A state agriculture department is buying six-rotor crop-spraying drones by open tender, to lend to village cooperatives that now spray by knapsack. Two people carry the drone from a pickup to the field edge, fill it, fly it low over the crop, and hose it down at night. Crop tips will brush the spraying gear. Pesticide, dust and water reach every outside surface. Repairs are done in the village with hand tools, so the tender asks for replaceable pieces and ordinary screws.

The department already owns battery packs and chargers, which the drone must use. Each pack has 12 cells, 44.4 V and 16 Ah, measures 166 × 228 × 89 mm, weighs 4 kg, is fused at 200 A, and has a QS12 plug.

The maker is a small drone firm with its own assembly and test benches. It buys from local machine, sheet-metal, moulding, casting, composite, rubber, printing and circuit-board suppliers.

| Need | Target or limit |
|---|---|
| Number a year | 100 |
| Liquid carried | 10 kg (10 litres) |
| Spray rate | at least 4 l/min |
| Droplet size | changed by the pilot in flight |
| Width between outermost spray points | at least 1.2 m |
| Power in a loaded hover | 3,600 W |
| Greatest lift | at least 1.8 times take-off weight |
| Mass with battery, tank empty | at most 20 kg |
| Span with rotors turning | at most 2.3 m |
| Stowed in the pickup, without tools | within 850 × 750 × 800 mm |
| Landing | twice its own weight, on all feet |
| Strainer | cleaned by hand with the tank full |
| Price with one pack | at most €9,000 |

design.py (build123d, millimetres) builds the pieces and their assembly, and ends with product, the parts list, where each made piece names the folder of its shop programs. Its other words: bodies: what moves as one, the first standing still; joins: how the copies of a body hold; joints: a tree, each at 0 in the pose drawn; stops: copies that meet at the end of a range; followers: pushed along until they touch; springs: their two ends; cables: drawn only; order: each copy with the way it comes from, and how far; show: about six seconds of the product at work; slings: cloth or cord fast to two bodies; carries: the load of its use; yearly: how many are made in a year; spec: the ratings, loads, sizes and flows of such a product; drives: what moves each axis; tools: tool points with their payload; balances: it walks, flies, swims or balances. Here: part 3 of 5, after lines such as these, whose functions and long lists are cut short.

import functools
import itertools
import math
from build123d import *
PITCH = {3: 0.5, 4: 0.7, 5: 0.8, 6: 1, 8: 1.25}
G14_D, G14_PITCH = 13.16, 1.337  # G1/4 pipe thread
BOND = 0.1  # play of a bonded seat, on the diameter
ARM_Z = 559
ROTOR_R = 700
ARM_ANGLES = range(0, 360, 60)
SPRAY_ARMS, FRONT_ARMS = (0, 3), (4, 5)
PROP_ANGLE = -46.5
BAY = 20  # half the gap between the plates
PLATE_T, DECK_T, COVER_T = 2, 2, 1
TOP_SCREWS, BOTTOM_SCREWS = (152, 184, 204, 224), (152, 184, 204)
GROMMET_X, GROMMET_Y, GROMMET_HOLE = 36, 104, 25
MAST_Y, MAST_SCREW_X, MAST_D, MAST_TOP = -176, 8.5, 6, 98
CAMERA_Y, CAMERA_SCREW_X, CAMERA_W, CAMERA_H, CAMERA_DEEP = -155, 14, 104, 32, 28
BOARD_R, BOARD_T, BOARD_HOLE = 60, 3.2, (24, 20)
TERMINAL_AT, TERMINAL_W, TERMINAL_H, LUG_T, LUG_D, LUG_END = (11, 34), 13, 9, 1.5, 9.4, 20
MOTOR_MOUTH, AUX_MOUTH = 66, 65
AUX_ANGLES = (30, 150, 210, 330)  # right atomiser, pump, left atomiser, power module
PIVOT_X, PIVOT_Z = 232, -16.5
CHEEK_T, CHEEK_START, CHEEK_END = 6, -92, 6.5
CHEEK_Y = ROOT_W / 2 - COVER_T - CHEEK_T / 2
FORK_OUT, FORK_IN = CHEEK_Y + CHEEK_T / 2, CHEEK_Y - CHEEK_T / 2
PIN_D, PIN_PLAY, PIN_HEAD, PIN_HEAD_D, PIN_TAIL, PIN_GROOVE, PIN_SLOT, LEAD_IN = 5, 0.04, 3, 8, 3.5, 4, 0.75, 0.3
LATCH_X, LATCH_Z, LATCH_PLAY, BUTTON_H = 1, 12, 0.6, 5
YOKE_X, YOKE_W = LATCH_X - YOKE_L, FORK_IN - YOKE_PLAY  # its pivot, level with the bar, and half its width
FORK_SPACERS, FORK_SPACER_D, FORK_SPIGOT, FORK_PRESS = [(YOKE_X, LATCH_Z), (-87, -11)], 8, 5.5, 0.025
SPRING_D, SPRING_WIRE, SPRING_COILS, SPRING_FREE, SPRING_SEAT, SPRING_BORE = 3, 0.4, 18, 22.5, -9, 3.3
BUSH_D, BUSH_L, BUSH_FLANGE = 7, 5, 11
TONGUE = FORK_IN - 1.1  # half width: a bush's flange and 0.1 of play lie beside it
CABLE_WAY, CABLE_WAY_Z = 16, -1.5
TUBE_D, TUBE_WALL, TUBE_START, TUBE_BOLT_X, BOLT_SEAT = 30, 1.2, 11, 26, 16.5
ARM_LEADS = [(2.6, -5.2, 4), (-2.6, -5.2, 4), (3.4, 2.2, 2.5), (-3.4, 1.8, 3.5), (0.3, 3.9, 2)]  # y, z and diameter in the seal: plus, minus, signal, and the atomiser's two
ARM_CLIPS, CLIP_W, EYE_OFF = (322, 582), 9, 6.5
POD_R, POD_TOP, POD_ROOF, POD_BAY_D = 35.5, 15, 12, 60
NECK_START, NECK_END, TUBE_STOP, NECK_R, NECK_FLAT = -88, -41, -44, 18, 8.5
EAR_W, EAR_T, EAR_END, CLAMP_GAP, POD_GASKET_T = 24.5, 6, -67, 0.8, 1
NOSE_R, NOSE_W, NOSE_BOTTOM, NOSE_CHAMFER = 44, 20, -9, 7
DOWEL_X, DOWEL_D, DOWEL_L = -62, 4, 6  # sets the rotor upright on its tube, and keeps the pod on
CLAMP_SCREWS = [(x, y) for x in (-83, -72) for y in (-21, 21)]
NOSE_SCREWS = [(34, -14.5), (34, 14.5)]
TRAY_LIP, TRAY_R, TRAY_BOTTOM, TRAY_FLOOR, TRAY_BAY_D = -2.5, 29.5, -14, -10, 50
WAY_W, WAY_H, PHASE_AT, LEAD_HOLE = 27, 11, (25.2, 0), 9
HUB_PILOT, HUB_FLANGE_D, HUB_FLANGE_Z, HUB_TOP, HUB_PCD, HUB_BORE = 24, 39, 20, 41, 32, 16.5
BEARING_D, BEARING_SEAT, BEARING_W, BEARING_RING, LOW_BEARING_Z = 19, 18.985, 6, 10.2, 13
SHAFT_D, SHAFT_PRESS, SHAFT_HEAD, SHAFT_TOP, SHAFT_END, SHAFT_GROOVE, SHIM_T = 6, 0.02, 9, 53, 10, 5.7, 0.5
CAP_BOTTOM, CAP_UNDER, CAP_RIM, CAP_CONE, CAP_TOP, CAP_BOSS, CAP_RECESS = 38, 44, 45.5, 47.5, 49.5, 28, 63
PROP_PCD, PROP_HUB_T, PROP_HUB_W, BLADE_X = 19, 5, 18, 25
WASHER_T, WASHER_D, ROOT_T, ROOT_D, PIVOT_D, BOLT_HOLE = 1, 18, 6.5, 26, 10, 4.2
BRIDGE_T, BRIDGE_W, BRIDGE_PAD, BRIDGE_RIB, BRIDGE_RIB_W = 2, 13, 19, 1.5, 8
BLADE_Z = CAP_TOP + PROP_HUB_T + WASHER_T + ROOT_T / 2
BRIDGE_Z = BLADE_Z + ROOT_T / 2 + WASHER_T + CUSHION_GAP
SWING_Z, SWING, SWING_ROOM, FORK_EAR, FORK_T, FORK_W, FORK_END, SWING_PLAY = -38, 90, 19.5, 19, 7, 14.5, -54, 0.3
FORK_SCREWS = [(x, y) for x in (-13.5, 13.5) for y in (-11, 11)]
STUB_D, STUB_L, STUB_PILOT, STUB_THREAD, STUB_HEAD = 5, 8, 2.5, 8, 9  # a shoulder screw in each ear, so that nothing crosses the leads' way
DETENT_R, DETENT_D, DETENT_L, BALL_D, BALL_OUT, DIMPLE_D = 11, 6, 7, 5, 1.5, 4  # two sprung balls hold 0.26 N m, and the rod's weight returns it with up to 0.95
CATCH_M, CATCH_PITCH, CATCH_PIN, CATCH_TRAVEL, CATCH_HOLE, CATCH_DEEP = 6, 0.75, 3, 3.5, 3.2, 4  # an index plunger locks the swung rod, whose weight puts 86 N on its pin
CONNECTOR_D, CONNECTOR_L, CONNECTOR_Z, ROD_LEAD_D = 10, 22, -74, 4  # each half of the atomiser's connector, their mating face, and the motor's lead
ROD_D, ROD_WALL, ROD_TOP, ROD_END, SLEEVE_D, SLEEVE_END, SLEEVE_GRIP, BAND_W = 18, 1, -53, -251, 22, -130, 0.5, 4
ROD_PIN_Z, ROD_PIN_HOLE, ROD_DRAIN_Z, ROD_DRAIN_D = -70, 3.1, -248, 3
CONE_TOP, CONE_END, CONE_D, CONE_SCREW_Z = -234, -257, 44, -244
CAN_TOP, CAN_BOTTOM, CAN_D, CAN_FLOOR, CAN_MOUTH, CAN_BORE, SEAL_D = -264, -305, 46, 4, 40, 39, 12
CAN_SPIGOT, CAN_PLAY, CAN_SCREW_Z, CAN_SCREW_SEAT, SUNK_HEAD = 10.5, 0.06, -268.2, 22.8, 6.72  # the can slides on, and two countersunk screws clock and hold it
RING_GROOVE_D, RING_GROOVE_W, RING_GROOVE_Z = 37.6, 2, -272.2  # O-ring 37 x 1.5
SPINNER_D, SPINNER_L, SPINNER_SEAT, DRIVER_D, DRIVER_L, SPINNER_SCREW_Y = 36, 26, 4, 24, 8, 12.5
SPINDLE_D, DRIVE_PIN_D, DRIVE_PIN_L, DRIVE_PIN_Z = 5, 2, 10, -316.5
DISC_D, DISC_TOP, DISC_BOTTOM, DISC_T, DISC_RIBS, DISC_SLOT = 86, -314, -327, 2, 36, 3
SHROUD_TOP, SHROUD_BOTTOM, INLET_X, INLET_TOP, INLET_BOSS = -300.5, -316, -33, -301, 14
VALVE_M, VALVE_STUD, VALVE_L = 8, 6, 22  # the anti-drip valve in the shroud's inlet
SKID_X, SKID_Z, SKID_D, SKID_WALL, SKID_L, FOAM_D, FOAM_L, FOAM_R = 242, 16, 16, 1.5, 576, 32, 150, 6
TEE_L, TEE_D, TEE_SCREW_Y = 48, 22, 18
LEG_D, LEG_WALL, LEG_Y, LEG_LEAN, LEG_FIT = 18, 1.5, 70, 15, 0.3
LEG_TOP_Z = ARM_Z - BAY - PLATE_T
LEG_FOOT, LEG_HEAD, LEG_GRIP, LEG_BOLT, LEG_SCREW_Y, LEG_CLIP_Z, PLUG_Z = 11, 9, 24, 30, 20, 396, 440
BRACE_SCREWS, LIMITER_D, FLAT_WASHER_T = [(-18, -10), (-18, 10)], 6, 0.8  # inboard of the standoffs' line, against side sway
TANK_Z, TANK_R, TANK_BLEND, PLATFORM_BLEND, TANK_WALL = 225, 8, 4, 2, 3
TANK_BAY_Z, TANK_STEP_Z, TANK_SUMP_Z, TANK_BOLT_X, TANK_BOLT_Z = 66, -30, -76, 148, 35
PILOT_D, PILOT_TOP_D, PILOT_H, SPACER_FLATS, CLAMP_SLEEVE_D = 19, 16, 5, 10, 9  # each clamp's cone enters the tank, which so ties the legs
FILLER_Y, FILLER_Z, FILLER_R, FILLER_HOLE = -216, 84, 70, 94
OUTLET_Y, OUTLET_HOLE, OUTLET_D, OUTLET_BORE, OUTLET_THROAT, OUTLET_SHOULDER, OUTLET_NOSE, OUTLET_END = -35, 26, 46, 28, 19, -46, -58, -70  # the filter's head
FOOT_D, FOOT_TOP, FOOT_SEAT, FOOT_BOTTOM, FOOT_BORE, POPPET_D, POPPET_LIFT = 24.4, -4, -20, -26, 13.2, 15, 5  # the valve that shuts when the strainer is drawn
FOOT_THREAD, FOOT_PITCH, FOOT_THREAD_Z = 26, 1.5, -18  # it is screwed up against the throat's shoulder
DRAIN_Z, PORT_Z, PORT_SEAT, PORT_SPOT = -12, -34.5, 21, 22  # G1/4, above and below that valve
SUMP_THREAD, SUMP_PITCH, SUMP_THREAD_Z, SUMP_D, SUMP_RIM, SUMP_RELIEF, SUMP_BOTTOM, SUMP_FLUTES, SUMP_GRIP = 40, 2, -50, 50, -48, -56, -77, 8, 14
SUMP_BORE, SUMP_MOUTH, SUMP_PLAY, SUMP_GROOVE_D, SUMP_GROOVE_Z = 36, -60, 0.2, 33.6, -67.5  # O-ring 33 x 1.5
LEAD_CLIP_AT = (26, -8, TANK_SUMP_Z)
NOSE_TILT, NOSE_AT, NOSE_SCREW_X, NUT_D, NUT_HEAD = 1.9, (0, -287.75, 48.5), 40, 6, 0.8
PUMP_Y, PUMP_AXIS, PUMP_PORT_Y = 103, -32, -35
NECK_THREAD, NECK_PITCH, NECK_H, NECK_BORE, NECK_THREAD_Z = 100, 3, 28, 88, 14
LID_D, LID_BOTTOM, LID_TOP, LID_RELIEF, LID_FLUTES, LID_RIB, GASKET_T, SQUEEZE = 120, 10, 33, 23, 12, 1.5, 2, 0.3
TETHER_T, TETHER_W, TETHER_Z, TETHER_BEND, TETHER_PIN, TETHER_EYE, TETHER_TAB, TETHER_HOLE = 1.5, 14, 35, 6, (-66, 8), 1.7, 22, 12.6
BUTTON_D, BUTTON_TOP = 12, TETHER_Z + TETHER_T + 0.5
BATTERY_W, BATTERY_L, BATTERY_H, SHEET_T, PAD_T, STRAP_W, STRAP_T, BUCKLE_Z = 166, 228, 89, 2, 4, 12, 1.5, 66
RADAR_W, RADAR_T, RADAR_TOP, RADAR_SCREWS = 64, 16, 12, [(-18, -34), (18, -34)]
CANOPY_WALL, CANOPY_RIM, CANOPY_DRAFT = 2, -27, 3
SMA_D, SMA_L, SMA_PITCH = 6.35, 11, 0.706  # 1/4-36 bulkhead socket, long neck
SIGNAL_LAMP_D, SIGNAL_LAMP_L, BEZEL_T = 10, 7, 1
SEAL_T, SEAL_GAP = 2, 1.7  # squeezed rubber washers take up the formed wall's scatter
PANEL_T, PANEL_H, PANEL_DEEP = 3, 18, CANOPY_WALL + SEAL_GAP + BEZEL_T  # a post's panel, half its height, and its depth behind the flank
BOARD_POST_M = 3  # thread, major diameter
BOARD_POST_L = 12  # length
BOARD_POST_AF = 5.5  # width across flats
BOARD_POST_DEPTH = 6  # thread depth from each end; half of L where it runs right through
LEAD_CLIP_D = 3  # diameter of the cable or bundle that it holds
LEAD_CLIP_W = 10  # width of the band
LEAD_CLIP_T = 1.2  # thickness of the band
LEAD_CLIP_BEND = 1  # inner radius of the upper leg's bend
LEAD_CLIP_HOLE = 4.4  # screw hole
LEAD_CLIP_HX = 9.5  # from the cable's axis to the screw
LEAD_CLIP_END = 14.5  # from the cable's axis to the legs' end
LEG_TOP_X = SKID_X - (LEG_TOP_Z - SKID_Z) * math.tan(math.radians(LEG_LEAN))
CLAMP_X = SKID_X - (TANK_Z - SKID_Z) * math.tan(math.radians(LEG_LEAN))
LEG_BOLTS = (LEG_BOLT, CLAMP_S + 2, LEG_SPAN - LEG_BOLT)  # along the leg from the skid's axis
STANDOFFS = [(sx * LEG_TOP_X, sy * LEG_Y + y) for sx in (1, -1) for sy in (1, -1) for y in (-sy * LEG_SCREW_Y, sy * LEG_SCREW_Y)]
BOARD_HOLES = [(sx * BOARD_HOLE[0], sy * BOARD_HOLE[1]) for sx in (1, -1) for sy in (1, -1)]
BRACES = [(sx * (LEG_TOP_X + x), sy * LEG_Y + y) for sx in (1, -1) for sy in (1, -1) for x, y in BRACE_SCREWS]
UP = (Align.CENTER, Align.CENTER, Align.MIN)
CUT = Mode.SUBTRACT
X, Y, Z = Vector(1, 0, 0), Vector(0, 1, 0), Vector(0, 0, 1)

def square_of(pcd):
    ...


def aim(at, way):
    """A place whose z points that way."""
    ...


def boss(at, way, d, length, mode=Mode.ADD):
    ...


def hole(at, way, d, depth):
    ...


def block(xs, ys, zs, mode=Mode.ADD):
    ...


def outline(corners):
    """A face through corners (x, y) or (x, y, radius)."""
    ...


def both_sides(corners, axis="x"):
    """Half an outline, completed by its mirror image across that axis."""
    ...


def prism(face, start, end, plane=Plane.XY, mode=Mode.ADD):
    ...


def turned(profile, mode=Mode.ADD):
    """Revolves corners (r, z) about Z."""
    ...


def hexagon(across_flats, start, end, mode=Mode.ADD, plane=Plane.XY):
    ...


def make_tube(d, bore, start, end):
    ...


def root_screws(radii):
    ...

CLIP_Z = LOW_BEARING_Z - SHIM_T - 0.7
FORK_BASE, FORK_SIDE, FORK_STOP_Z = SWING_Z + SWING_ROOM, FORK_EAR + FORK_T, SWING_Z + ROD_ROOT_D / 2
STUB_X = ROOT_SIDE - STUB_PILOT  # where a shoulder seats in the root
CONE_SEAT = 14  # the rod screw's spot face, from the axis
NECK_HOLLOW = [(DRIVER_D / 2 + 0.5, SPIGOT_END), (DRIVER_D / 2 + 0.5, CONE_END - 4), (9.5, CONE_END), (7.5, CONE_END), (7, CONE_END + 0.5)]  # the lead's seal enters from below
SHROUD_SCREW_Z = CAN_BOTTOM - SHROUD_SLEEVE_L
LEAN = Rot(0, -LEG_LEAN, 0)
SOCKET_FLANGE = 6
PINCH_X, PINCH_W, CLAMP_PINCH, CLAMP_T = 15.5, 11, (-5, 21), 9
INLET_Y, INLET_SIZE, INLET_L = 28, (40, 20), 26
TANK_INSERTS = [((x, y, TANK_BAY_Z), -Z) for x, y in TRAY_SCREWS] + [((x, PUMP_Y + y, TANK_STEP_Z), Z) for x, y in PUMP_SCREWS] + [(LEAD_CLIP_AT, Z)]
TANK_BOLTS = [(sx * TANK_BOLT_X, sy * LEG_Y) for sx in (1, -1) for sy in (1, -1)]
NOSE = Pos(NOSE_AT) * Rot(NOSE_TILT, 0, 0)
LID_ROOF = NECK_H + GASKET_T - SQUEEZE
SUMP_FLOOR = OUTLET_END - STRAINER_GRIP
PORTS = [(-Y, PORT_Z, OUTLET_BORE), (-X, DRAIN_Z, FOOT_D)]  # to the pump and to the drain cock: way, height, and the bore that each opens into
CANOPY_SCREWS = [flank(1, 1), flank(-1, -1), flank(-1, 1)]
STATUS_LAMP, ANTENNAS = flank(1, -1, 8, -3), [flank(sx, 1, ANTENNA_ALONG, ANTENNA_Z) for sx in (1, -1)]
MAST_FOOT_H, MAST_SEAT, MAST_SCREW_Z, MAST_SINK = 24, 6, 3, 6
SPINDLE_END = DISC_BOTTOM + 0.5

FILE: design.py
def make_strap():
    low, high = -STRAP_T, SHEET_T + PAD_T + BATTERY_H
    with BuildPart() as strap:
        with BuildSketch(Plane.YZ):
            with Locations((0, (low + high + STRAP_T) / 2)):
                RectangleRounded(BATTERY_L + 2 * STRAP_T, high - low + STRAP_T, 0.5 + STRAP_T)
                RectangleRounded(BATTERY_L, high - low - STRAP_T, 0.5, mode=CUT)
        extrude(amount=STRAP_W / 2, both=True)
        rear = BATTERY_L / 2 + STRAP_T  # the cam buckle lies on the pack's rear face
        block((-STRAP_W / 2 - 3, STRAP_W / 2 + 3), (rear, rear + 7), (BUCKLE_Z - 15, BUCKLE_Z + 15))
        prism(outline([(rear + 7, BUCKLE_Z + 12), (rear + 9, BUCKLE_Z + 10, 1), (rear + 10, BUCKLE_Z - 14), (rear + 7, BUCKLE_Z - 10)]), -STRAP_W / 2, STRAP_W / 2, Plane.YZ)
    return strap.part


def make_radar():
    with BuildPart() as radar:
        with BuildSketch():
            with Locations((0, RADAR_TOP - RADAR_W / 2)):
                RectangleRounded(RADAR_W, RADAR_W, 6)
        extrude(amount=RADAR_T)
        fillet(radar.edges().group_by(Axis.Z)[-1], 4)
        for at in RADAR_SCREWS:
            hole((*at, 0), Z, 4, 8)
    return radar.part


def make_radar_socket():
    with BuildPart() as socket:
        block((0, 2.5), (-12, 12), (-5.5, 5.5))
        boss((0, 0, 0), X, 9, 13)
    return socket.part


def make_camera():
    with BuildPart() as camera:
        with BuildSketch(Plane.XZ):
            with Locations((0, -CAMERA_H / 2)):
                RectangleRounded(CAMERA_W, CAMERA_H, 14)
        extrude(amount=CAMERA_DEEP / 2, both=True)
        chamfer(camera.edges().group_by(Axis.Y)[0], 3)
        boss((0, -CAMERA_DEEP / 2, -20), -Y, 14, 4)
        hole((0, -CAMERA_DEEP / 2 - 4, -20), Y, 9, 1.5)
        for side in (1, -1):
            hole((side * 35, -CAMERA_DEEP / 2, -14), Y, 15, 2)
            hole((side * CAMERA_SCREW_X, 0, 0), -Z, 3, 7)
    return camera.part


def make_lens():
    with BuildPart() as lens:
        turned([(0, 0), (7.5, 0), (7.5, 2), (4, 3.5), (0, 3.5)])
    return lens.part


RECEIVER_ROWS = [(0, 28, 36, 9), (13, 28, 36, 9), (17, 25, 32, 8), (22, 16, 12, 4)]  # height, half width, half length, corner


def make_satellite_receiver():
    octagon = lambda z, x, y, corner: Pos(0, 0, z) * outline(both_sides(both_sides([(x, y - corner), (x - corner, y)], "y")))
    with BuildPart() as receiver:
        loft([octagon(*row) for row in RECEIVER_ROWS], ruled=True)
        hole((0, 0, 0), Z, MAST_D + BOND, 8)
        hole((0, -18, 19.5), Z, 2.5, 3)  # its lamp's window
    return receiver.part


def make_status_lamp():
    r = SIGNAL_LAMP_D / 2
    with BuildPart() as lamp:
        turned([(0, -SIGNAL_LAMP_L), (r, -SIGNAL_LAMP_L), (r, 0), (7, 0), (7, BEZEL_T), (r - 0.2, BEZEL_T), (r - 1, BEZEL_T + 0.7), (0, BEZEL_T + 1.1)])
    return lamp.part


def make_antenna():
    with BuildPart() as antenna:  # an elbow on an SMA socket; the whip hangs toward +y
        boss((0, 0, -SMA_L), Z, SMA_D, SMA_L)
        boss((0, 0, 0), Z, 11, 12)
        with Locations(aim((0, -7, 10), Vector(0, 1, 0.12))):
            Cone(6.5, 4.5, 62, align=UP)
    return antenna.part


def make_socket(w, l, h, wall=1):
    """A keyed power socket, its mouth at x = 0 and open toward +x."""
    with BuildPart() as socket:
        block((-l, 0), (-w / 2, w / 2), (0, h))
        prism(plug_outline(w, h, wall), -7, 0, Plane.YZ, CUT)
    return socket.part


def plug_outline(w, h, wall):
    return outline([(-w / 2 + wall, wall), (w / 2 - wall - 1.5, wall), (w / 2 - wall, wall + 1.5), (w / 2 - wall, h - wall), (-w / 2 + wall, h - wall)])


def make_plug(w, l, h, wall=1):
    with BuildPart() as plug:
        block((0, l), (-w / 2, w / 2), (0, h))
        prism(plug_outline(w, h, wall - 0.02), -7, 0, Plane.YZ)
    return plug.part


def make_terminal():
    with BuildPart() as terminal:
        Box(TERMINAL_W, TERMINAL_W, TERMINAL_H, align=UP)
        hole((0, 0, TERMINAL_H), -Z, 6, 8.5)
    return terminal.part


def make_lug():
    with BuildPart() as lug:
        boss((0, 0, 0), Z, 12, LUG_T)
        block((-4, 4), (0, 12), (0, LUG_T))
        boss((0, 8, LUG_D / 2), Y, LUG_D, LUG_END - 8)
        hole((0, 0, 0), Z, 6.4, LUG_T)
    return lug.part


def make_boot():
    grip, wall, roof = TERMINAL_W / 2 - 0.1, 1.2, TERMINAL_H + LUG_D + 0.1
    side = lambda by: outline([(-grip - by, 0), (grip + by, 0), (grip + by, TERMINAL_H - by), (LUG_END, TERMINAL_H - by), (LUG_END, roof + by), (grip - by / 2, roof + by), (3 - by / 2, roof - 3.5 + by), (-grip - by, roof - 3.5 + by)])
    with BuildPart() as boot:  # open below, and where the lead leaves
        prism(side(wall), -grip - wall, grip + wall, Plane.YZ)
        prism(side(0), -grip, grip, Plane.YZ, CUT)
        block((-grip - wall, grip + wall), (grip + wall, LUG_END), (0, TERMINAL_H), CUT)
        block((-LUG_D / 2 - 0.3, LUG_D / 2 + 0.3), (0, LUG_END), (TERMINAL_H - 2, TERMINAL_H), CUT)
    return boot.part


# ---------------------------------------------------------------- standard parts
def make_screw(d, length, button=False):
    head, high, key = ({3: (5.7, 1.65, 2), 4: (7.6, 2.2, 2.5), 6: (10.5, 3.3, 4)} if button else {3: (5.5, 3, 2.5), 4: (7, 4, 3), 5: (8.5, 5, 4), 6: (10, 6, 5)})[d]
    crown = [(head / 2, 0.15 * high), (0.4 * head, 0.62 * high), (0.25 * head, high)] if button else [(head / 2, 0.9 * high), (0.45 * head, high)]
    with BuildPart() as screw:
        turned([(0, -length), (0.39 * d, -length), (d / 2, 0.11 * d - length), (d / 2, 0), (head / 2, 0), *crown, (0, high)])
        hexagon(key, 0.4 * high, high, CUT)
    return screw.part


def make_flange_screw(length):
    r, flange, flange_t, dome, high = 2, 4.7, 0.8, 3.45, 2.2  # ISO 7380-2 M4
    with BuildPart() as screw:
        turned([(0, -length), (r - 0.4, -length), (r, 0.4 - length), (r, 0), (flange, 0), (flange, flange_t), (dome, flange_t), (0.8 * dome, 0.75 * high), (0.55 * dome, high), (0, high)])
        hexagon(2.5, 0.4 * high, high, CUT)
    return screw.part


def make_sunk_screw(d, length):
    with BuildPart() as screw:
        turned([(0, -length), (0.39 * d, -length), (d / 2, 0.11 * d - length), (d / 2, (d - SUNK_HEAD) / 2), (SUNK_HEAD / 2, 0), (0, 0)])
        hexagon(2, -1.2, 0, CUT)
    return screw.part


def make_shoulder_screw():
    r, head = STUB_D / 2 - 0.02, STUB_HEAD / 2
    with BuildPart() as screw:
        turned([(0, -STUB_THREAD), (1.6, -STUB_THREAD), (2, 0.4 - STUB_THREAD), (2, -2), (1.5, -2), (1.5, 0), (r, 0), (r, STUB_L), (head, STUB_L), (head, STUB_L + 3.6), (head - 0.4, STUB_L + 4), (0, STUB_L + 4)])
        hexagon(2.5, STUB_L + 2, STUB_L + 4, CUT)
    return screw.part


def make_set_screw(d, length):
    with BuildPart() as screw:
        turned([(0, -length), (0.39 * d, -length), (d / 2, 0.11 * d - length), (d / 2, 0), (0, 0)])
        hexagon(d / 2, -0.4 * d, 0, CUT)
    return screw.part


def make_dowel(d, length):
    with BuildPart() as dowel:
        boss((0, 0, 0), Z, d, length)
        chamfer(dowel.edges().filter_by(GeomType.CIRCLE), 0.1 * d)
    return dowel.part


def make_tapping_screw():
    with BuildPart() as screw:
        turned([(0, -9.5), (0.3, -9.5), (1.45, -7.2), (1.45, 0), (2.75, 0), (2.75, 1.4), (1.8, 2.4), (0, 2.4)])
        block((-1.4, 1.4), (-0.3, 0.3), (1.1, 2.4), CUT)
        block((-0.3, 0.3), (-1.4, 1.4), (1.1, 2.4), CUT)
    return screw.part


def make_lock_nut(d):
    flats, hexagon_h, high = {3: (5.5, 2.4, 4), 4: (7, 3.2, 5), 5: (8, 4.7, 6.2), 6: (10, 5.2, 7)}[d]
    with BuildPart() as nut:
        hexagon(flats, 0, hexagon_h)
        turned([(0, hexagon_h), (0.47 * flats, hexagon_h), (0.4 * flats, high), (0, high)])
        hole((0, 0, 0), Z, d, high)
    return nut.part


def make_standoff(d, flats, length):
    with BuildPart() as standoff:
        hexagon(flats, 0, length)
        hole((0, 0, 0), Z, d, min(12, length))
        hole((0, 0, length), -Z, d, min(12, length))
    return standoff.part


def make_e_clip():
    with BuildPart() as clip:
        add(make_tube(9, PIN_GROOVE, 0, 0.7))
        block((0, 5), (-1.7, 1.7), (0, 0.7), CUT)
    return clip.part


def make_circlip():
    with BuildPart() as clip:
        with BuildSketch():
            with Locations((0, 0.26)):
                Circle(SHAFT_GROOVE / 2 + 1.04)
            with Locations((-1.95, -3.4), (1.95, -3.4)):
                RectangleRounded(2.4, 3.6, 0.6)
            Circle(SHAFT_GROOVE / 2, mode=CUT)
            Rectangle(1.5, 8, align=(Align.CENTER, Align.MAX), mode=CUT)
            with Locations((-1.95, -3.9), (1.95, -3.9)):
                Circle(0.6, mode=CUT)
        extrude(amount=0.7)
    return clip.part


def make_bush():
    with BuildPart() as bush:
        turned([(PIN_D / 2, 1 - BUSH_L), (BUSH_D / 2 - 0.3, 1 - BUSH_L), (BUSH_D / 2 + 0.02, 1.5 - BUSH_L), (BUSH_D / 2 + 0.02, 0), (BUSH_FLANGE / 2, 0), (BUSH_FLANGE / 2, 1), (PIN_D / 2, 1)])
    return bush.part


def make_cable_bush(leads=3):
    """A rubber plug that the socket's bore squeezes onto the leads: it holds them apart, and keeps water out of a folded arm."""
    r, length = CABLE_WAY / 2, TUBE_START - CHEEK_END - 0.1
    with BuildPart() as bush:
        turned([(0, -length), (r - 0.3, -length), (r + 0.4, 1 - length), (r + 0.4, 0), (r + 1.5, 0), (r + 1.5, 1.5, 0.4), (0, 1.5)])
        for y, z, d in ARM_LEADS[:leads]:
            hole((CABLE_WAY_Z - z, y, -length), Z, d, length + 1.5)
    return bush.part


def make_lead_bush():
    r = LEAD_HOLE / 2
    with BuildPart() as bush:
        turned([(r - 0.9, -3), (r + 0.04, -2.5), (r + 0.04, 0), (r + 0.8, 0), (r + 0.8, 1, 0.4), (r - 0.9, 1, 0.4)])
    return bush.part


def make_rod_seal():
    r, bore, length = NECK_HOLLOW[-1][0], ROD_LEAD_D / 2, ROD_END - CONE_END + 0.5
    with BuildPart() as seal:  # it opens along a slit, which is not drawn, and so goes round a lead that has its plug on
        turned([(bore, -1.5), (r + 1.8, -1.5), (r + 1.8, 0), (r + 0.6, 0), (r + 0.6, length - 2.5), (r - 0.5, length), (bore, length)])
    return seal.part


def make_o_ring(bore, cord):
    with BuildPart() as ring:
        Torus((bore + cord) / 2, cord / 2)
    return ring.part


def make_lead_clip_band():
    r, b = LEAD_CLIP_D / 2 + LEAD_CLIP_T / 2, LEAD_CLIP_BEND + LEAD_CLIP_T / 2  # to the middle of the band: the loop, the upper leg's bend
    zl, zu = r + LEAD_CLIP_T / 2, 1.5 * LEAD_CLIP_T + 0.2
    fall = math.asin((zl - zu - b) / (r + b))
    xb = (r + b) * math.cos(fall)
    deg = math.degrees(fall)
    with BuildPart() as band:
        with BuildLine(Plane.XZ) as path:
            Line((LEAD_CLIP_END, LEAD_CLIP_T / 2), (0, LEAD_CLIP_T / 2))
            CenterArc((0, zl), r, -90, -270 - deg)
            CenterArc((xb, zu + b), b, 180 - deg, 90 + deg)
            Line((xb, zu), (LEAD_CLIP_END, zu))
        with BuildSketch(Plane(origin=(LEAD_CLIP_END, 0, LEAD_CLIP_T / 2), x_dir=(0, 1, 0), z_dir=(-1, 0, 0))):
            Rectangle(LEAD_CLIP_W, LEAD_CLIP_T)
        sweep(path=path.line)
        with Locations((LEAD_CLIP_HX, 0)):
            Cylinder(LEAD_CLIP_HOLE / 2, 10, mode=Mode.SUBTRACT)
        fillet(band.edges().filter_by(Axis.Z).group_by(Axis.X)[-1], 0.4 * LEAD_CLIP_W)  # the legs' rounded ends
    return band.part


def make_board_post_standoff():
    up = (Align.CENTER, Align.CENTER, Align.MIN)
    with BuildPart() as standoff:
        Cylinder(0.59 * BOARD_POST_AF, BOARD_POST_L, align=up)
        chamfer(standoff.edges().filter_by(GeomType.CIRCLE), 0.08 * BOARD_POST_AF)  # turned ends, which cut the hexagon's corners
        with BuildSketch():
            RegularPolygon(BOARD_POST_AF / 2, 6, major_radius=False, rotation=30)
        extrude(amount=BOARD_POST_L, mode=Mode.INTERSECT)
        with Locations((0, 0, 0), (0, 0, BOARD_POST_L - BOARD_POST_DEPTH)):
            Cylinder(BOARD_POST_M / 2, BOARD_POST_DEPTH, align=up, mode=Mode.SUBTRACT)  # threads, at their major diameter
    return standoff.part


def make_grommet():
    r = GROMMET_HOLE / 2
    with BuildPart() as grommet:
        turned([(r - 2.5, -2, 1), (r - 0.5, -2), (r + 0.7, -0.5), (r + 0.7, 0), (r, 0), (r, PLATE_T), (r + 2.5, PLATE_T), (r + 2.5, PLATE_T + 2, 1), (r - 2.5, PLATE_T + 2, 1)])
    return grommet.part


def make_outer_ring():
    r = BEARING_D / 2
    with BuildPart() as ring:
        turned([(BEARING_RING / 2 + 0.1, 0.3), (r - 1.6, 0.3), (r - 1.6, 0), (r - 0.3, 0), (r, 0.3), (r, BEARING_W - 0.3), (r - 0.3, BEARING_W), (r - 1.6, BEARING_W), (r - 1.6, BEARING_W - 0.3), (BEARING_RING / 2 + 0.1, BEARING_W - 0.3)])
    return ring.part


def make_skid_plug():
    r = SKID_D / 2 - SKID_WALL
    with BuildPart() as plug:
        turned([(r - 1.2, -11), (r - 0.4, -11), (r + 0.05, -10), (r + 0.05, 0), (SKID_D / 2, 0), (SKID_D / 2, 3, 1.5), (0, 3), (0, 1), (r - 1.2, 1)])
    return plug.part


def make_rivet_nut():
    with BuildPart() as nut:
        turned([(0, -12), (NUT_D / 2 - 0.3, -12), (NUT_D / 2 + 0.05, -6), (NUT_D / 2 + 0.05, 0), (4.5, 0), (4.5, NUT_HEAD), (2, NUT_HEAD), (2, -10), (0, -10)])
    return nut.part


def make_shaft_seal():
    with BuildPart() as seal:
        turned([(SEAL_D / 2 + 0.1, 0), (SEAL_D / 2 + 0.1, CAN_FLOOR), (SPINDLE_D / 2 + 0.3, CAN_FLOOR), (SPINDLE_D / 2 - 0.05, 1), (SPINDLE_D / 2 + 0.8, 1), (SPINDLE_D / 2 + 1, 3), (SEAL_D / 2 - 1, 3), (SEAL_D / 2 - 1, 0)])
    return seal.part


# ---------------------------------------------------------------- places
BODY = Pos(0, 0, ARM_Z)
ARMS = [BODY * Rot(0, 0, a) for a in ARM_ANGLES]
HINGES = [arm * Pos(PIVOT_X, 0, 0) for arm in ARMS]
PODS = [arm * Pos(ROTOR_R, 0, 0) for arm in ARMS]
PROPS = [pod * Rot(0, 0, PROP_ANGLE) for pod in PODS]
BLADES = [[prop * Rot(0, 0, end) * Pos(BLADE_X, 0, BLADE_Z) for end in (0, 180)] for prop in PROPS]
SPRAYS = [PODS[i] for i in SPRAY_ARMS]
SIDES = [Rot(0, 0, 0), Rot(0, 0, 180)]
CORNERS = [side * Pos(0, y, 0) for side in SIDES for y in (-LEG_Y, LEG_Y)]  # front right, rear right, rear left, front left
LEGS = [corner * Pos(SKID_X, 0, SKID_Z) * LEAN for corner in CORNERS]
SKIDS = [side * Pos(SKID_X, 0, SKID_Z) * LEAN for side in SIDES]
CLAMPS = [corner * Pos(CLAMP_X, 0, TANK_Z) for corner in CORNERS]
TANK = Pos(0, 0, TANK_Z)
FILLER = TANK * Pos(0, FILLER_Y, FILLER_Z)
OUTLET = TANK * Pos(0, OUTLET_Y, TANK_SUMP_Z)
SHELF = TANK * Pos(0, 0, TANK_BAY_Z)
PUMP = TANK * Pos(0, PUMP_Y, TANK_STEP_Z)
RADAR = TANK * NOSE * Pos(0, -NUT_HEAD, 0) * Rot(90, 0, 0)
BOARD = BODY * Pos(0, 0, BOARD_POST_L - BAY)
BOARD_TOP = BOARD * Pos(0, 0, BOARD_T)
TOP_Z = BAY + PLATE_T
DECK = BODY * Pos(0, 0, TOP_Z + DECK_T)
up_leg = lambda z: Pos(0, 0, (z - SKID_Z) / math.cos(math.radians(LEG_LEAN)))
PLUG_BRACKET = LEGS[1] * up_leg(PLUG_Z)
INLET = PLUG_BRACKET * Pos(0, INLET_Y, -9) * Rot(0, 90, 0) * Rot(90, 0, 0) * Pos(0, 0, -INLET_SIZE[1] / 2)
CLIPPED_LEGS = (0, 3, 2)  # for the right hose, the left hose and the tank's leads
LEG_CLIPS = [LEGS[i] * up_leg(LEG_CLIP_Z) for i in CLIPPED_LEGS]
TERMINALS = [BOARD_TOP * Pos(s * TERMINAL_AT[0], TERMINAL_AT[1], 0) for s in (1, -1)]
LAMP_SEAT = BODY * STATUS_LAMP * Pos(0, 0, -PANEL_DEEP)
POST_MOUTHS = [BODY * at * Pos(0, 0, -CANOPY_WALL - SEAL_GAP) for at in CANOPY_SCREWS]
MOTOR_PORTS = [BOARD_TOP * Rot(0, 0, a) * Pos(MOTOR_MOUTH, 0, 0) for a in ARM_ANGLES]
AUX_PORTS = [BOARD_TOP * Rot(0, 0, a) * Pos(AUX_MOUTH, 0, 0) for a in AUX_ANGLES]
ELBOW = OUTLET * Pos(0, -PORT_SEAT, PORT_Z) * Rot(90, 0, 0) * Rot(0, 0, 180)
DRAIN = OUTLET * Location(Plane((-PORT_SEAT, 0, DRAIN_Z), x_dir=-Z, z_dir=-X))
METER, TEE = (PUMP * Pos(s * 30, PUMP_PORT_Y, PUMP_AXIS) * Rot(0, s * 90, 0) for s in (-1, 1))
LEG_BOLT_PLACES = [leg * aim((0, 0, s), (-1) ** (k // 2 + 1) * Y) for k, leg in enumerate(LEGS) for s in LEG_BOLTS]
PINCH_PLACES = [clamp * LEAN * aim((PINCH_X, 0, s), (-1) ** (k // 2 + 1) * Y) for k, clamp in enumerate(CLAMPS) for s in CLAMP_PINCH] + [PLUG_BRACKET * aim((0, -PINCH_X, 0), X)]
HOSE_EYE, LEG_EYE = (d / 2 + EYE_OFF for d in (TUBE_D, LEG_D))


def each(places, *spots):
    return [place * spot for place in places for spot in spots]


def heads(points, z, way=Z):
    return [aim((*p, z), way) for p in points]


def far_side(grip):
    return Pos(0, 0, -grip / 2) * Rot(180, 0, 0)


# Every screw that ends in a metal thread, with no lock nut or spring washer, is set with medium threadlocker, which is not drawn
PLACES, PIECES = {}, {}


def made(name, places, material, finish, **more):
    PLACES[name] = places
    PIECES[name] = {"folder": name.lower().replace(" ", "_"), "material": material, "finish": finish, **more}


def bought(name, places, what, finish=None, grams=None, **more):
    PLACES[name] = places
    if finish == DARK:
        more.setdefault("material", "stainless steel")  # black-oxided A2, against the spray
    PIECES[name] = {"bought": what, **({"finish": finish} if finish else {}), **({"grams": grams} if grams else {}), **more}


def thread(d, start, end, male=False, pitch=None):
    return {"male": male, "d": d, "pitch": pitch or PITCH[d], "from": list(start), "to": list(end)}


CARBON, ANODISED, BLACK, PALE = "#1f1f20 plastic", "#1e1e1e anodised", "#222222 plastic", "#cfc8c4 plastic"
LAMINATE, AL, AL_HARD, AL_SHEET = "phenolic laminate", "aluminium 6061-T6", "aluminium 7075-T6", "aluminium 5052-H32"
DARK, BRIGHT = "blackened steel", "stainless steel"
G14_STUD = [thread(G14_D, (0, 0, 0), (0, 0, -7), True, G14_PITCH)]

made("Bottom plate", [BODY * Pos(0, 0, -TOP_Z)], AL_HARD, ANODISED)
bought("Grommet", [BODY * Pos(s * GROMMET_X, GROMMET_Y, -TOP_Z) for s in (1, -1)], "open grommet for a 25 mm hole in 2 mm sheet, bore 20", "black rubber", 2.1, material="rubber EPDM")
made("Top plate", [BODY * Pos(0, 0, BAY)], AL_HARD, ANODISED)
made("Deck", [BODY * Pos(0, 0, TOP_Z)], AL_HARD, ANODISED)
made("Hinge cheek", each(HINGES, Pos(0, -CHEEK_Y, 0), Pos(0, CHEEK_Y, 0)), AL_HARD, ANODISED)
made("Fork spacer", each(HINGES, *(aim((x, 0, z), Y) for x, z in FORK_SPACERS)), AL_HARD, ANODISED)
made("Latch yoke", each(HINGES, Pos(YOKE_X, 0, LATCH_Z)), AL_HARD, ANODISED)
made("Cheek cover", each(HINGES, *(Pos(0, s * FORK_OUT, 0) * Rot(-s * 90, 0, 0) for s in (-1, 1))), LAMINATE, CARBON)
bought("Top root screw", each([BODY], *heads(root_screws(TOP_SCREWS), TOP_Z)), "ISO7380 M3x8", BRIGHT)

bought("Bottom root screw", each([BODY], *heads(root_screws(BOTTOM_SCREWS), -TOP_Z, -Z)), "ISO7380 M3x8", BRIGHT)
bought("Standoff", [BODY * Pos(*at, -BAY) for at in STANDOFFS], "aluminium standoff M4 x 40, female-female, 7 across flats", "aluminium", 4, material="aluminium",
       threads=[thread(4, (0, 0, 0), (0, 0, 12)), thread(4, (0, 0, 2 * BAY), (0, 0, 2 * BAY - 12))])
bought("Standoff screw", each([BODY], *heads(STANDOFFS[1::2], TOP_Z), *heads(STANDOFFS[::2], TOP_Z + DECK_T)), "ISO7380 M4x12", BRIGHT)
UNDER_FLANGES = each([BODY], *heads(STANDOFFS + BRACES, -TOP_Z - SOCKET_FLANGE, -Z))
bought("Flange sleeve", UNDER_FLANGES, "compression limiter M4, 4.4 x 6 x 6, stainless", BRIGHT, 0.6, material="stainless steel")
bought("Flange washer", UNDER_FLANGES, "ISO7089 M4", BRIGHT)
bought("Leg socket screw", each(UNDER_FLANGES, Pos(0, 0, FLAT_WASHER_T)), "ISO7380 M4x16", BRIGHT)
bought("Brace nut", each([BODY], *heads(BRACES, -BAY)), "ISO10511 M4", BRIGHT)

made("Distribution board", [BOARD], "FR4", "green plastic")
bought("Board standoff", [BODY * Pos(*at, -BAY) for at in BOARD_HOLES], "hexagon standoff M3 x 12, female-female, 5.5 across flats, brass", "brass", 2.1, material="brass",
       threads=[thread(3, (0, 0, z), (0, 0, BOARD_POST_DEPTH)) for z in (0, BOARD_POST_L)])
bought("Board screw", each([BOARD_TOP], *heads(BOARD_HOLES, 0)), "ISO7380 M3x8", BRIGHT)
bought("Board foot screw", each([BODY], *heads(BOARD_HOLES, -TOP_Z, -Z)), "ISO7380 M3x6", BRIGHT)
bought("Motor socket", MOTOR_PORTS, "XT60PW board socket, 2 poles, 60 A", "yellow plastic", 4)
bought("Motor plug", MOTOR_PORTS, "XT60 cable plug, 2 poles, 60 A", "yellow plastic", 4)
bought("Auxiliary socket", AUX_PORTS, "XT30PW board socket, 2 poles, 15 A", "yellow plastic", 1.5)
bought("Auxiliary plug", AUX_PORTS, "XT30 cable plug, 2 poles, 15 A", "yellow plastic", 1.2)
bought("Main terminal", TERMINALS, "solder terminal block M6, 25 pins, 250 A", "tin", 9, material="brass", threads=[thread(6, (0, 0, TERMINAL_H), (0, 0, 0.5))])
bought("Main lug", each(TERMINALS, Pos(0, 0, TERMINAL_H)), "crimp cable lug M6, 16 mm2", "tin", 6, material="copper")
bought("Terminal washer", each(TERMINALS, Pos(0, 0, TERMINAL_H + LUG_T)), "DIN137 M6", BRIGHT)
bought("Terminal screw", each(TERMINALS, Pos(0, 0, TERMINAL_H + LUG_T + 0.5)), "ISO7380 M6x8", BRIGHT)
bought("Terminal boot", TERMINALS, "insulating boot for an M6 terminal and a 16 mm2 lead", "black rubber", 2, material="silicone")
bought("Damping pad", [DECK], "self-adhesive damping foam 68 x 44 x 3", "grey foam", 2, material="foam")
bought("Flight controller", [DECK * Pos(0, 0, 3)], "flight controller for sprayers, 5 V 3 W, with gyros, barometer, 12 pulse outputs (8 for rotors, 4 auxiliary), flow meter input and CAN", "#303236 plastic", 87)
bought("Power module", [DECK * Pos(76, 0, 0)], "power module 22 to 60 V in, 5 V 5 A and 12 V 3 A out, with voltage sensing", BLACK, 41)
bought("Radio receiver", [DECK * Pos(-76, 0, 0)], "radio receiver 2.4 GHz, control, telemetry and video, 12 V 4 W", "#4a4e55 plastic", 45)
bought("Bus hub", [BODY * Pos(0, 96, TOP_Z)], "CAN hub, 12 V, 6 ports", BLACK, 35)
CAMERA = BODY * Pos(0, CAMERA_Y, BAY)
bought("Camera", [CAMERA], "pilot camera with two lamps, 12 V 6 W", BLACK, 62, threads=[thread(3, (s * CAMERA_SCREW_X, 0, 0), (s * CAMERA_SCREW_X, 0, -7)) for s in (1, -1)])
bought("Camera lamp lens", [CAMERA * aim((s * 35, 2 - CAMERA_DEEP / 2, -14), -Y) for s in (1, -1)], "pilot camera with two lamps, 12 V 6 W", "chrome", 1)
bought("Camera screw", each([BODY], *heads([(s * CAMERA_SCREW_X, CAMERA_Y) for s in (1, -1)], TOP_Z)), "ISO7380 M3x8", DARK)
made("Mast foot", [BODY * Pos(0, MAST_Y, TOP_Z)], AL, ANODISED)
made("Mast", [BODY * Pos(0, MAST_Y, TOP_Z + MAST_SEAT)], AL_HARD, ANODISED)
MAST_SCREWS = [(s * MAST_SCREW_X, MAST_Y) for s in (1, -1)]
bought("Mast screw", each([BODY], *heads(MAST_SCREWS, TOP_Z + MAST_SCREW_Z)), "ISO7380 M3x12", BRIGHT)
bought("Mast nut", each([BODY], *heads(MAST_SCREWS, BAY, -Z)), "ISO10511 M3", DARK)
bought("Satellite receiver", [BODY * Pos(0, MAST_Y, MAST_TOP)], "satellite receiver with compass, 5 V 1 W", "#e6e1de plastic", 45)
made("Canopy", [BODY], "ASA", PALE)
made("Canopy post", [BODY], "PA12", PALE)
made("Front post", [BODY], "PA12", BLACK)
made("Mirrored post", [BODY], "PA12", PALE)
made("Lamp post", [BODY], "PA12", BLACK)
bought("Canopy insert", POST_MOUTHS, "INSERT M3x5")
bought("Canopy washer", POST_MOUTHS, "rubber washer 3.2 x 9 x 2", "black rubber", 0.1, material="rubber EPDM")
bought("Canopy screw", [BODY * at for at in CANOPY_SCREWS], "ISO7380 M3x8", BRIGHT)
BEHIND_PANEL = far_side(2 * (PANEL_DEEP + PANEL_T))
bought("Status lamp", [LAMP_SEAT], "panel lamp 5 V 1 W, M10 x 0.75", "#2a1c1c plastic", 3, threads=[thread(SIGNAL_LAMP_D, (0, 0, 0), (0, 0, -SIGNAL_LAMP_L), True, 0.75)])
bought("Status seal", [LAMP_SEAT * Pos(0, 0, BEZEL_T)], "rubber washer 10.2 x 14 x 2", "black rubber", 0.1, material="rubber EPDM")
bought("Status nut", [BODY * STATUS_LAMP * BEHIND_PANEL], "panel nut M10 x 0.75, 13 across flats", "brass", 1, material="brass", threads=[thread(SIGNAL_LAMP_D, (0, 0, 0), (0, 0, 2), False, 0.75)])
bought("Antenna", [BODY * at * Rot(0, 0, turn) for at, turn in zip(ANTENNAS, (0, 180))], "elbow antenna 2.4 GHz on an SMA bulkhead socket", "#333333 plastic", 9,
       threads=[thread(SMA_D, (0, 0, 0), (0, 0, -SMA_L), True, SMA_PITCH)])
bought("Antenna nut", [BODY * at * BEHIND_PANEL for at in ANTENNAS], "SMA panel nut 1/4-36, 8 across flats", "brass", 0.3, material="brass", threads=[thread(SMA_D, (0, 0, 0), (0, 0, 2), False, SMA_PITCH)])

made("Arm socket", HINGES, AL_HARD, ANODISED)
bought("Hinge bush", each(HINGES, *(aim((0, s * TONGUE, PIVOT_Z), s * Y) for s in (-1, 1))), "flanged plain bush 5 x 7 x 5, flange 11, plastic", "dark grey plastic", 0.22, material="filled pa6 with solid lubricant")
SEAL_PLACES = each(HINGES, Pos(TUBE_START, 0, CABLE_WAY_Z) * Rot(0, 90, 0))
bought("Cable bush", [at for i, at in enumerate(SEAL_PLACES) if i not in SPRAY_ARMS], "three-hole cable seal for a 16 mm bore", "black rubber", 1.3, material="rubber NBR")
bought("Spray arm bush", [SEAL_PLACES[i] for i in SPRAY_ARMS], "five-hole cable seal for a 16 mm bore", "black rubber", 1.2, material="rubber NBR")
PINS = each(HINGES, *(Pos(x, -FORK_OUT, z) * Rot(-90, 0, 0) for x, z in ((0, PIVOT_Z), (LATCH_X, LATCH_Z))))
made("Hinge pin", PINS[::2], "stainless steel 420", BRIGHT)
made("Latch bar", PINS[1::2], "stainless steel 420", BRIGHT)
bought("Pin clip", each(PINS, Pos(0, 0, 2 * FORK_OUT + 0.12) * Rot(0, 0, 90)), "DIN6799 4", BRIGHT, flexible=True)
made("Latch spring", each(HINGES, *(Pos(LATCH_X, s * CHEEK_Y, SPRING_SEAT) for s in (-1, 1))), "stainless steel 304", BRIGHT)
made("Arm tube", each(HINGES, Pos(TUBE_START, 0, 0)), AL, ANODISED)
TUBE_BOLTS = [hinge * aim((TUBE_BOLT_X, 0, 0), s * Y) for hinge, s in zip(HINGES, (-1, -1, 1, 1, 1, -1))]
made("Bolt sleeve", TUBE_BOLTS, "PA6", BLACK)
bought("Tube bolt", each(TUBE_BOLTS, Pos(0, 0, BOLT_SEAT)), "ISO7380 M4x40", BRIGHT)
bought("Tube nut", each(TUBE_BOLTS, far_side(2 * BOLT_SEAT)), "ISO10511 M4", DARK)
made("Arm clip", [ARMS[i] * Pos(x, 0, 0) * Rot(0, -90, 0) for i in SPRAY_ARMS for x in ARM_CLIPS], "PA12", BLACK)

made("Pod body", PODS, AL, ANODISED)
bought("Pod dowel", each(PODS, Pos(DOWEL_X, 0, NECK_R - DOWEL_L)), "ISO2338 4x6", DARK)
made("Pod tray", [pod for pod in PODS if pod not in SPRAYS], AL, ANODISED)
made("Spray tray", SPRAYS, AL, ANODISED)
made("Pod gasket", each(PODS, Pos(0, 0, -CLAMP_GAP)), "rubber EPDM", "black rubber")
bought("Phase bush", each(PODS, Pos(*PHASE_AT, POD_TOP)), "nylon cable bush for a 9 mm hole, bore 7", BLACK, 0.1, material="nylon")  # filled with potting round the leads
bought("Tray bush", each(SPRAYS, aim((0, 0, TRAY_BOTTOM), -Z)), "nylon cable bush for a 9 mm hole, bore 7", BLACK, 0.1, material="nylon")  # likewise
bought("Clamp screw", each(PODS, *heads(CLAMP_SCREWS, EAR_T)), "ISO4762 M3x12", DARK)
bought("Nose screw", each(PODS, *heads(NOSE_SCREWS, NOSE_BOTTOM, -Z)), "ISO7380 M3x16", DARK)
bought("Speed controller", PODS, "field-oriented speed controller to build into a motor pod, 14 cells, 80 A, potted", "#1a4a30 plastic", 70)
bought("Front lamp", [PODS[i] for i in FRONT_ARMS], "navigation lamp, green LED, 5 V 1 W", "#2cf58a plastic", 2)
bought("Tail lamp", [pod for i, pod in enumerate(PODS) if i not in FRONT_ARMS], "navigation lamp, red LED behind a smoked lens, 5 V 1 W", "#2a1c1c plastic", 2)
made("Stator hub", PODS, AL, ANODISED)
bought("Stator screw", each(PODS, *heads(square_of(HUB_PCD), POD_ROOF, -Z)), "ISO7380 M3x8", DARK)
bought("Stator", PODS, "frameless outrunner motor 6215, 24 slots, 28 poles, 180 KV, 48 V, 60 A", "copper", 175)
bought("Magnet ring", PODS, "frameless outrunner motor 6215, 24 slots, 28 poles, 180 KV, 48 V, 60 A", "nickel", 38)
BEARINGS = each(PODS, Pos(0, 0, LOW_BEARING_Z), Pos(0, 0, HUB_TOP - BEARING_W))
bought("Bearing outer ring", BEARINGS, "BEARING 626")
bought("Bearing inner ring", BEARINGS, "BEARING 626")
made("Bell cap", PROPS, AL, ANODISED)
made("Flux ring", PODS, "mild steel S235", "#242424 paint")
made("Motor shaft", PODS, "stainless steel 420", BRIGHT)
bought("Shaft shim", each(PODS, Pos(0, 0, LOW_BEARING_Z - SHIM_T)), "bearing shim 6 x 9 x 0.5, stainless", BRIGHT, 0.14, material="stainless steel")
bought("Shaft circlip", each(PODS, Pos(0, 0, CLIP_Z)), "shaft circlip DIN 471 6 x 0.7, groove 5.7 x 0.8", DARK, 0.14, material="spring steel", flexible=True)
made("Prop hub", each(PROPS, Pos(0, 0, CAP_TOP)), AL_HARD, ANODISED)
bought("Hub screw", each(PROPS, *heads(square_of(PROP_PCD), CAP_TOP + PROP_HUB_T)), "ISO4762 M3x10", DARK)
made("Prop bridge", each(PROPS, Pos(0, 0, BRIDGE_Z)), AL_HARD, ANODISED)
made("Blade CCW", sum(BLADES[::2], []), "PA6-GF30", "#262626 plastic")
made("Blade CW", sum(BLADES[1::2], []), "PA6-GF30", "#262626 plastic")
made("Blade pivot", each(sum(BLADES, []), Pos(0, 0, -ROOT_T / 2 - WASHER_T)), "stainless steel 303", BRIGHT)
bought("Blade washer", each(sum(BLADES, []), Pos(0, 0, -ROOT_T / 2 - WASHER_T), Pos(0, 0, ROOT_T / 2)), "plastic washer M10, 10.4 x 18 x 1, thin, nylon", BLACK, 0.2, material="nylon")
bought("Blade cushion", each(sum(BLADES, []), Pos(0, 0, ROOT_T / 2 + WASHER_T)), "rubber washer 10.4 x 18 x 2, 60 Shore A", "black rubber", 0.4, material="rubber EPDM")
bought("Blade bolt", each(sum(BLADES, []), Pos(0, 0, BRIDGE_Z + BRIDGE_T + BRIDGE_RIB - BLADE_Z)), "ISO7380 M4x20", DARK)

made("Rod fork", SPRAYS, AL, ANODISED)
bought("Fork screw", each(SPRAYS, *heads(FORK_SCREWS, FORK_BASE, -Z)), "ISO7380 M3x8", DARK)
STUBS = each(SPRAYS, *(aim((s * STUB_X, 0, SWING_Z), s * X) for s in (1, -1)))
DETENTS = each(SPRAYS, *(aim((s * FORK_EAR, 0, SWING_Z - DETENT_R), -s * X) for s in (1, -1)))
bought("Swing bolt", STUBS, "shoulder screw 5 x 8, M4, stainless", DARK, 3.7, threads=[thread(4, (0, 0, -2), (0, 0, -STUB_THREAD), True)])
PLUNGER = "ball plunger 6 x 7, smooth, stainless, 6 to 12 N"
bought("Detent", DETENTS, PLUNGER, BRIGHT, 0.5, material="stainless steel")
bought("Detent ball", DETENTS, PLUNGER, BRIGHT, 0.5, material="stainless steel")
CATCHES = each(SPRAYS, aim((-FORK_SIDE, 0, SWING_Z + DETENT_R), -X))
CATCH = "index plunger M6 x 0.75, pin 3, travel 3.5, with rest position, stainless"
bought("Rod catch", CATCHES, CATCH, BRIGHT, 3, material="stainless steel", threads=[thread(CATCH_M, (0, 0, 0), (0, 0, -FORK_T), True, CATCH_PITCH)])
bought("Catch pin", CATCHES, CATCH, BRIGHT, 5, material="stainless steel")
made("Rod root", SPRAYS, AL_HARD, "#cfc8c4 anodised")
CONNECTORS = each(SPRAYS, Pos(0, 0, CONNECTOR_Z))
bought("Rod socket", CONNECTORS, "sealed in-line cable socket, keyed, 2 poles 10 A 60 V and 2 for signals, IP67", "black rubber", 3, material="TPU")
bought("Rod plug", CONNECTORS, "sealed in-line cable plug, keyed, 2 poles 10 A 60 V and 2 for signals, IP67", "black rubber", 3, material="TPU")
made("Drop rod", SPRAYS, AL, ANODISED)
bought("Rod pin", each(SPRAYS, aim((0, ROD_D / 2 - 0.2, ROD_PIN_Z), Y)), "ISO4026 M3x3", BRIGHT)  # it backs up the bond, and leaves the bore free
made("Rod sleeve", SPRAYS, "silicone", "black rubber")
bought("Sleeve band", each(SPRAYS, Pos(0, 0, SLEEVE_END + 1)), "stepless hose band 22 mm, 4 wide, stainless", DARK, 1.1, flexible=True)
made("Atomiser neck", SPRAYS, AL, ANODISED)
bought("Rod seal", each(SPRAYS, Pos(0, 0, CONE_END)), "slit cable seal for a 14 mm bore and a 4 mm lead", "black rubber", 1.5, material="rubber NBR")
bought("Can seal", each(SPRAYS, Pos(0, 0, RING_GROOVE_Z)), "ORING 37x1.5", "black rubber", material="rubber FKM")
bought("Rod screw", each(SPRAYS, aim((-CONE_SEAT, 0, CONE_SCREW_Z), -X)), "ISO4762 M3x6", DARK)
made("Atomiser can", SPRAYS, AL, "aluminium")
bought("Can screw", each(SPRAYS, *(aim((s * CAN_SCREW_SEAT, 0, CAN_SCREW_Z), s * X) for s in (1, -1))), "ISO10642 M3x6", BRIGHT)
SPINNER = "brushless motor 36 x 34 with driver and a four-core lead with plug, 48 V 250 W, 16000 rpm, shaft 5 with cross hole"
# Flange sealant closes the two screw holes under the atomiser's motor, and thread sealant the studs of fittings and valves; neither is drawn
bought("Atomiser motor", SPRAYS, SPINNER, "#303236 paint", 85, threads=[thread(3, (0, s * SPINNER_SCREW_Y, CAN_BOTTOM + CAN_FLOOR), (0, s * SPINNER_SCREW_Y, CAN_BOTTOM + CAN_FLOOR + 6)) for s in (1, -1)])
bought("Atomiser spindle", SPRAYS, SPINNER, BRIGHT, 35, threads=[thread(3, (0, 0, SPINDLE_END), (0, 0, SPINDLE_END + 8))])
bought("Drive pin", each(SPRAYS, aim((-DRIVE_PIN_L / 2, 0, DRIVE_PIN_Z), X)), "ISO2338 2x10", BRIGHT)
bought("Spindle seal", each(SPRAYS, Pos(0, 0, CAN_BOTTOM)), "rotary shaft seal 5 x 12 x 4, FKM", "black rubber", 0.6, material="rubber FKM")
made("Atomiser shroud", SPRAYS, "PA12", BLACK, threads=[thread(VALVE_M, (INLET_X, 0, INLET_TOP), (INLET_X, 0, INLET_TOP - VALVE_STUD - 2))])
VALVES = each(SPRAYS, Pos(INLET_X, 0, INLET_TOP))
bought("Metering valve", VALVES, "anti-drip check valve, opens at 0.3 bar, 2 mm orifice, M8 stud to 8 x 6 hose, natural acetal", "#d4d4d4 plastic", 3, material="acetal",
       threads=[thread(VALVE_M, (0, 0, 0), (0, 0, -VALVE_STUD), True)])
UNDER_SHROUDS = each(SPRAYS, *heads([(0, -SPINNER_SCREW_Y), (0, SPINNER_SCREW_Y)], SHROUD_SCREW_Z, -Z))
bought("Shroud sleeve", UNDER_SHROUDS, "compression limiter M3, 3.2 x 5 x 7, stainless", BRIGHT, 0.6, material="stainless steel")
bought("Shroud washer", UNDER_SHROUDS, "ISO7089 M3", BRIGHT)
bought("Shroud screw", each(UNDER_SHROUDS, Pos(0, 0, 0.5)), "ISO4762 M3x16", BRIGHT)
made("Atomiser disc", SPRAYS, AL, ANODISED)
bought("Disc washer", each(SPRAYS, aim((0, 0, DISC_BOTTOM), -Z)), "large washer ISO7093 M3, 9 x 0.8, stainless", BRIGHT, 0.35, material="stainless steel")
bought("Disc screw", each(SPRAYS, aim((0, 0, DISC_BOTTOM - FLAT_WASHER_T), -Z)), "ISO7380 M3x8", BRIGHT)

made("Leg socket", each(CORNERS, Pos(LEG_TOP_X, 0, LEG_TOP_Z)), "PA12", BLACK)
made("Leg", LEGS, AL, ANODISED)
made("Leg clip", LEG_CLIPS, "PA12", BLACK)
made("Tank clamp", CLAMPS, "PA12", BLACK)
made("Skid tee", LEGS, "PA12", BLACK)
made("Skid", SKIDS, AL, ANODISED)
SKID_ENDS = each(SKIDS, *(aim((0, s * SKID_L / 2, 0), s * Y) for s in (-1, 1)))
made("Skid sleeve", each(SKID_ENDS, Pos(0, 0, -FOAM_L)), "foam", "#3a3836 foam")
bought("Skid plug", SKID_ENDS, "tube end plug or cap, plug for tube dia. 16 x 1-2", BLACK, 1, material="polyethylene")
bought("Leg bolt", each(LEG_BOLT_PLACES, Pos(0, 0, LEG_GRIP / 2)), "ISO7380 M4x30", BRIGHT)
bought("Tee screw", each(LEGS, *heads([(0, -TEE_SCREW_Y), (0, TEE_SCREW_Y)], TEE_D / 2 + 0.5)), "TAPPING 2.9x9.5", DARK)
bought("Leg nut", each(LEG_BOLT_PLACES, far_side(LEG_GRIP)), "ISO10511 M4", DARK)
bought("Pinch screw", each(PINCH_PLACES, Pos(0, 0, PINCH_W / 2)), "ISO4762 M3x16", BRIGHT)
bought("Pinch nut", each(PINCH_PLACES, far_side(PINCH_W)), "ISO10511 M3", BRIGHT)
made("Plug bracket", [PLUG_BRACKET], "PA12", BLACK)
bought("Battery socket", [INLET], "QS12 anti-spark socket, 2 poles, 250 A", BLACK, 45)
bought("Battery plug", [INLET], "QS12 anti-spark cable plug, 2 poles, 250 A", "orange plastic", 45)

made("Tank", [TANK], "HDPE", "#ddd5d1 plastic")
SPACER_L = TANK_BOLT_Z - PILOT_H
bought("Tank spacer", [TANK * Pos(*at, PILOT_H) for at in TANK_BOLTS], "hexagon standoff M6 x 30, female-female, 10 across flats, stainless", BRIGHT, 15, material="stainless steel",
       threads=[thread(6, (0, 0, 0), (0, 0, 12)), thread(6, (0, 0, SPACER_L), (0, 0, SPACER_L - 12))])
bought("Tank washer", each([TANK], *heads(TANK_BOLTS, TANK_BOLT_Z)), "large washer ISO7093 M6, 18 x 1.6, stainless", BRIGHT, 2.8, material="stainless steel")
bought("Tank screw", each([TANK], *heads(TANK_BOLTS, TANK_BOLT_Z + 1.6)), "ISO7380 M6x10", BRIGHT)
UNDER_CLAMPS = each([TANK], *heads(TANK_BOLTS, -CLAMP_T, -Z))
bought("Clamp sleeve", UNDER_CLAMPS, "compression limiter M6, 6.4 x 9 x 14, stainless", BRIGHT, 3.5, material="stainless steel")
bought("Clamp washer", UNDER_CLAMPS, "ISO7089 M6", BRIGHT)
bought("Tank bolt", each([TANK], *heads(TANK_BOLTS, -CLAMP_T - 1.6, -Z)), "ISO4762 M6x25", BRIGHT)
LEAD_CLIP = TANK * Pos(LEAD_CLIP_AT) * Rot(0, 180, 0) * Pos(-LEAD_CLIP_HX, 0, 0)
bought("Lead clip", [LEAD_CLIP], "nylon P-clip 3 mm, 10 wide, M4, black", BLACK, 0.5, material="pa6", flexible=True)
bought("Lead clip screw", [LEAD_CLIP * Pos(LEAD_CLIP_HX, 0, 2 * LEAD_CLIP_T + 0.2)], "ISO7380 M4x8", BRIGHT)
bought("Tank insert", [TANK * aim(at, -way) for at, way in TANK_INSERTS], "INSERT M4x6")
made("Filler neck", [FILLER], "HDPE", "#ddd5d1 plastic", threads=[thread(NECK_THREAD, (0, 0, NECK_THREAD_Z), (0, 0, NECK_H), True, NECK_PITCH)])
made("Filler cap", [FILLER], "PP", BLACK, threads=[thread(NECK_THREAD, (0, 0, LID_BOTTOM), (0, 0, LID_RELIEF), False, NECK_PITCH)])
made("Cap gasket", [FILLER * Pos(0, 0, LID_ROOF - GASKET_T)], "rubber NBR", "black rubber")
bought("Breather", [FILLER * Pos(0, 0, BUTTON_TOP)], "breather valve M8", BLACK, 2, material="acetal", threads=[thread(8, (0, 0, 0), (0, 0, -7), True)])
made("Tether ring", [FILLER], "PA12", PALE)
made("Tether", [FILLER], "rubber EPDM", "#2c2c2c rubber")
TETHER_AXIS = FILLER * aim((0, *TETHER_PIN), X)
bought("Tether screw", [TETHER_AXIS * Pos(0, 0, TETHER_W / 2 + 3.5)], "ISO4762 M3x25", BRIGHT)
bought("Tether nut", [TETHER_AXIS * far_side(TETHER_W + 7)], "ISO10511 M3", BRIGHT)
made("Tank outlet", [OUTLET], "HDPE", "#ddd5d1 plastic", threads=[thread(SUMP_THREAD, (0, 0, SUMP_THREAD_Z), (0, 0, OUTLET_NOSE), True, SUMP_PITCH),
                                                                  thread(FOOT_THREAD, (0, 0, FOOT_BOTTOM), (0, 0, FOOT_THREAD_Z), False, FOOT_PITCH),
                                                                  *(thread(G14_D, way * PORT_SEAT + Z * z, way * bore / 2 + Z * z, False, G14_PITCH) for way, z, bore in PORTS)])
FOOT_VALVE = "cartridge foot valve M26 x 1.5, sprung shut, for a strainer with a lifting pin, acetal and FKM"
bought("Foot valve", [OUTLET], FOOT_VALVE, BLACK, 4, material="acetal", threads=[thread(FOOT_THREAD, (0, 0, FOOT_BOTTOM), (0, 0, FOOT_SEAT), True, FOOT_PITCH)])
bought("Poppet", [OUTLET], FOOT_VALVE, BLACK, 1, material="acetal")
COCK = "quarter-turn drain cock, G1/4 swivel stud to 12 mm tube, acetal and FKM"
bought("Drain cock", [DRAIN], COCK, BLACK, 12, material="acetal", threads=G14_STUD)
bought("Drain lever", [DRAIN], COCK, "blue plastic", 4, material="acetal")
made("Sump cap", [OUTLET], "PP", BLACK, threads=[thread(SUMP_THREAD, (0, 0, SUMP_RIM), (0, 0, SUMP_RELIEF), False, SUMP_PITCH)])
bought("Sump seal", [OUTLET * Pos(0, 0, SUMP_GROOVE_Z)], "ORING 33x1.5", "black rubber", material="rubber FKM")
bought("Strainer", [OUTLET * Pos(0, 0, SUMP_FLOOR)], "basket strainer 19 x 50, 50 mesh, with a lifting pin", "blue plastic", 5, material="PP")
bought("Outlet elbow", [ELBOW], "push-fit swivel elbow G1/4, 12 mm tube, acetal", BLACK, 14, material="acetal", threads=G14_STUD)

PUMP_NAME = "diaphragm pump with brushless motor, driver and check valves, 48 V 60 W, 5 l/min, 3.5 bar"
bought("Pump", [PUMP], PUMP_NAME, BLACK, 300, threads=[thread(G14_D, (s * 30, PUMP_PORT_Y, PUMP_AXIS), (s * 20, PUMP_PORT_Y, PUMP_AXIS), False, G14_PITCH) for s in (1, -1)])
bought("Pump rotor", [PUMP], PUMP_NAME, BRIGHT, 88)
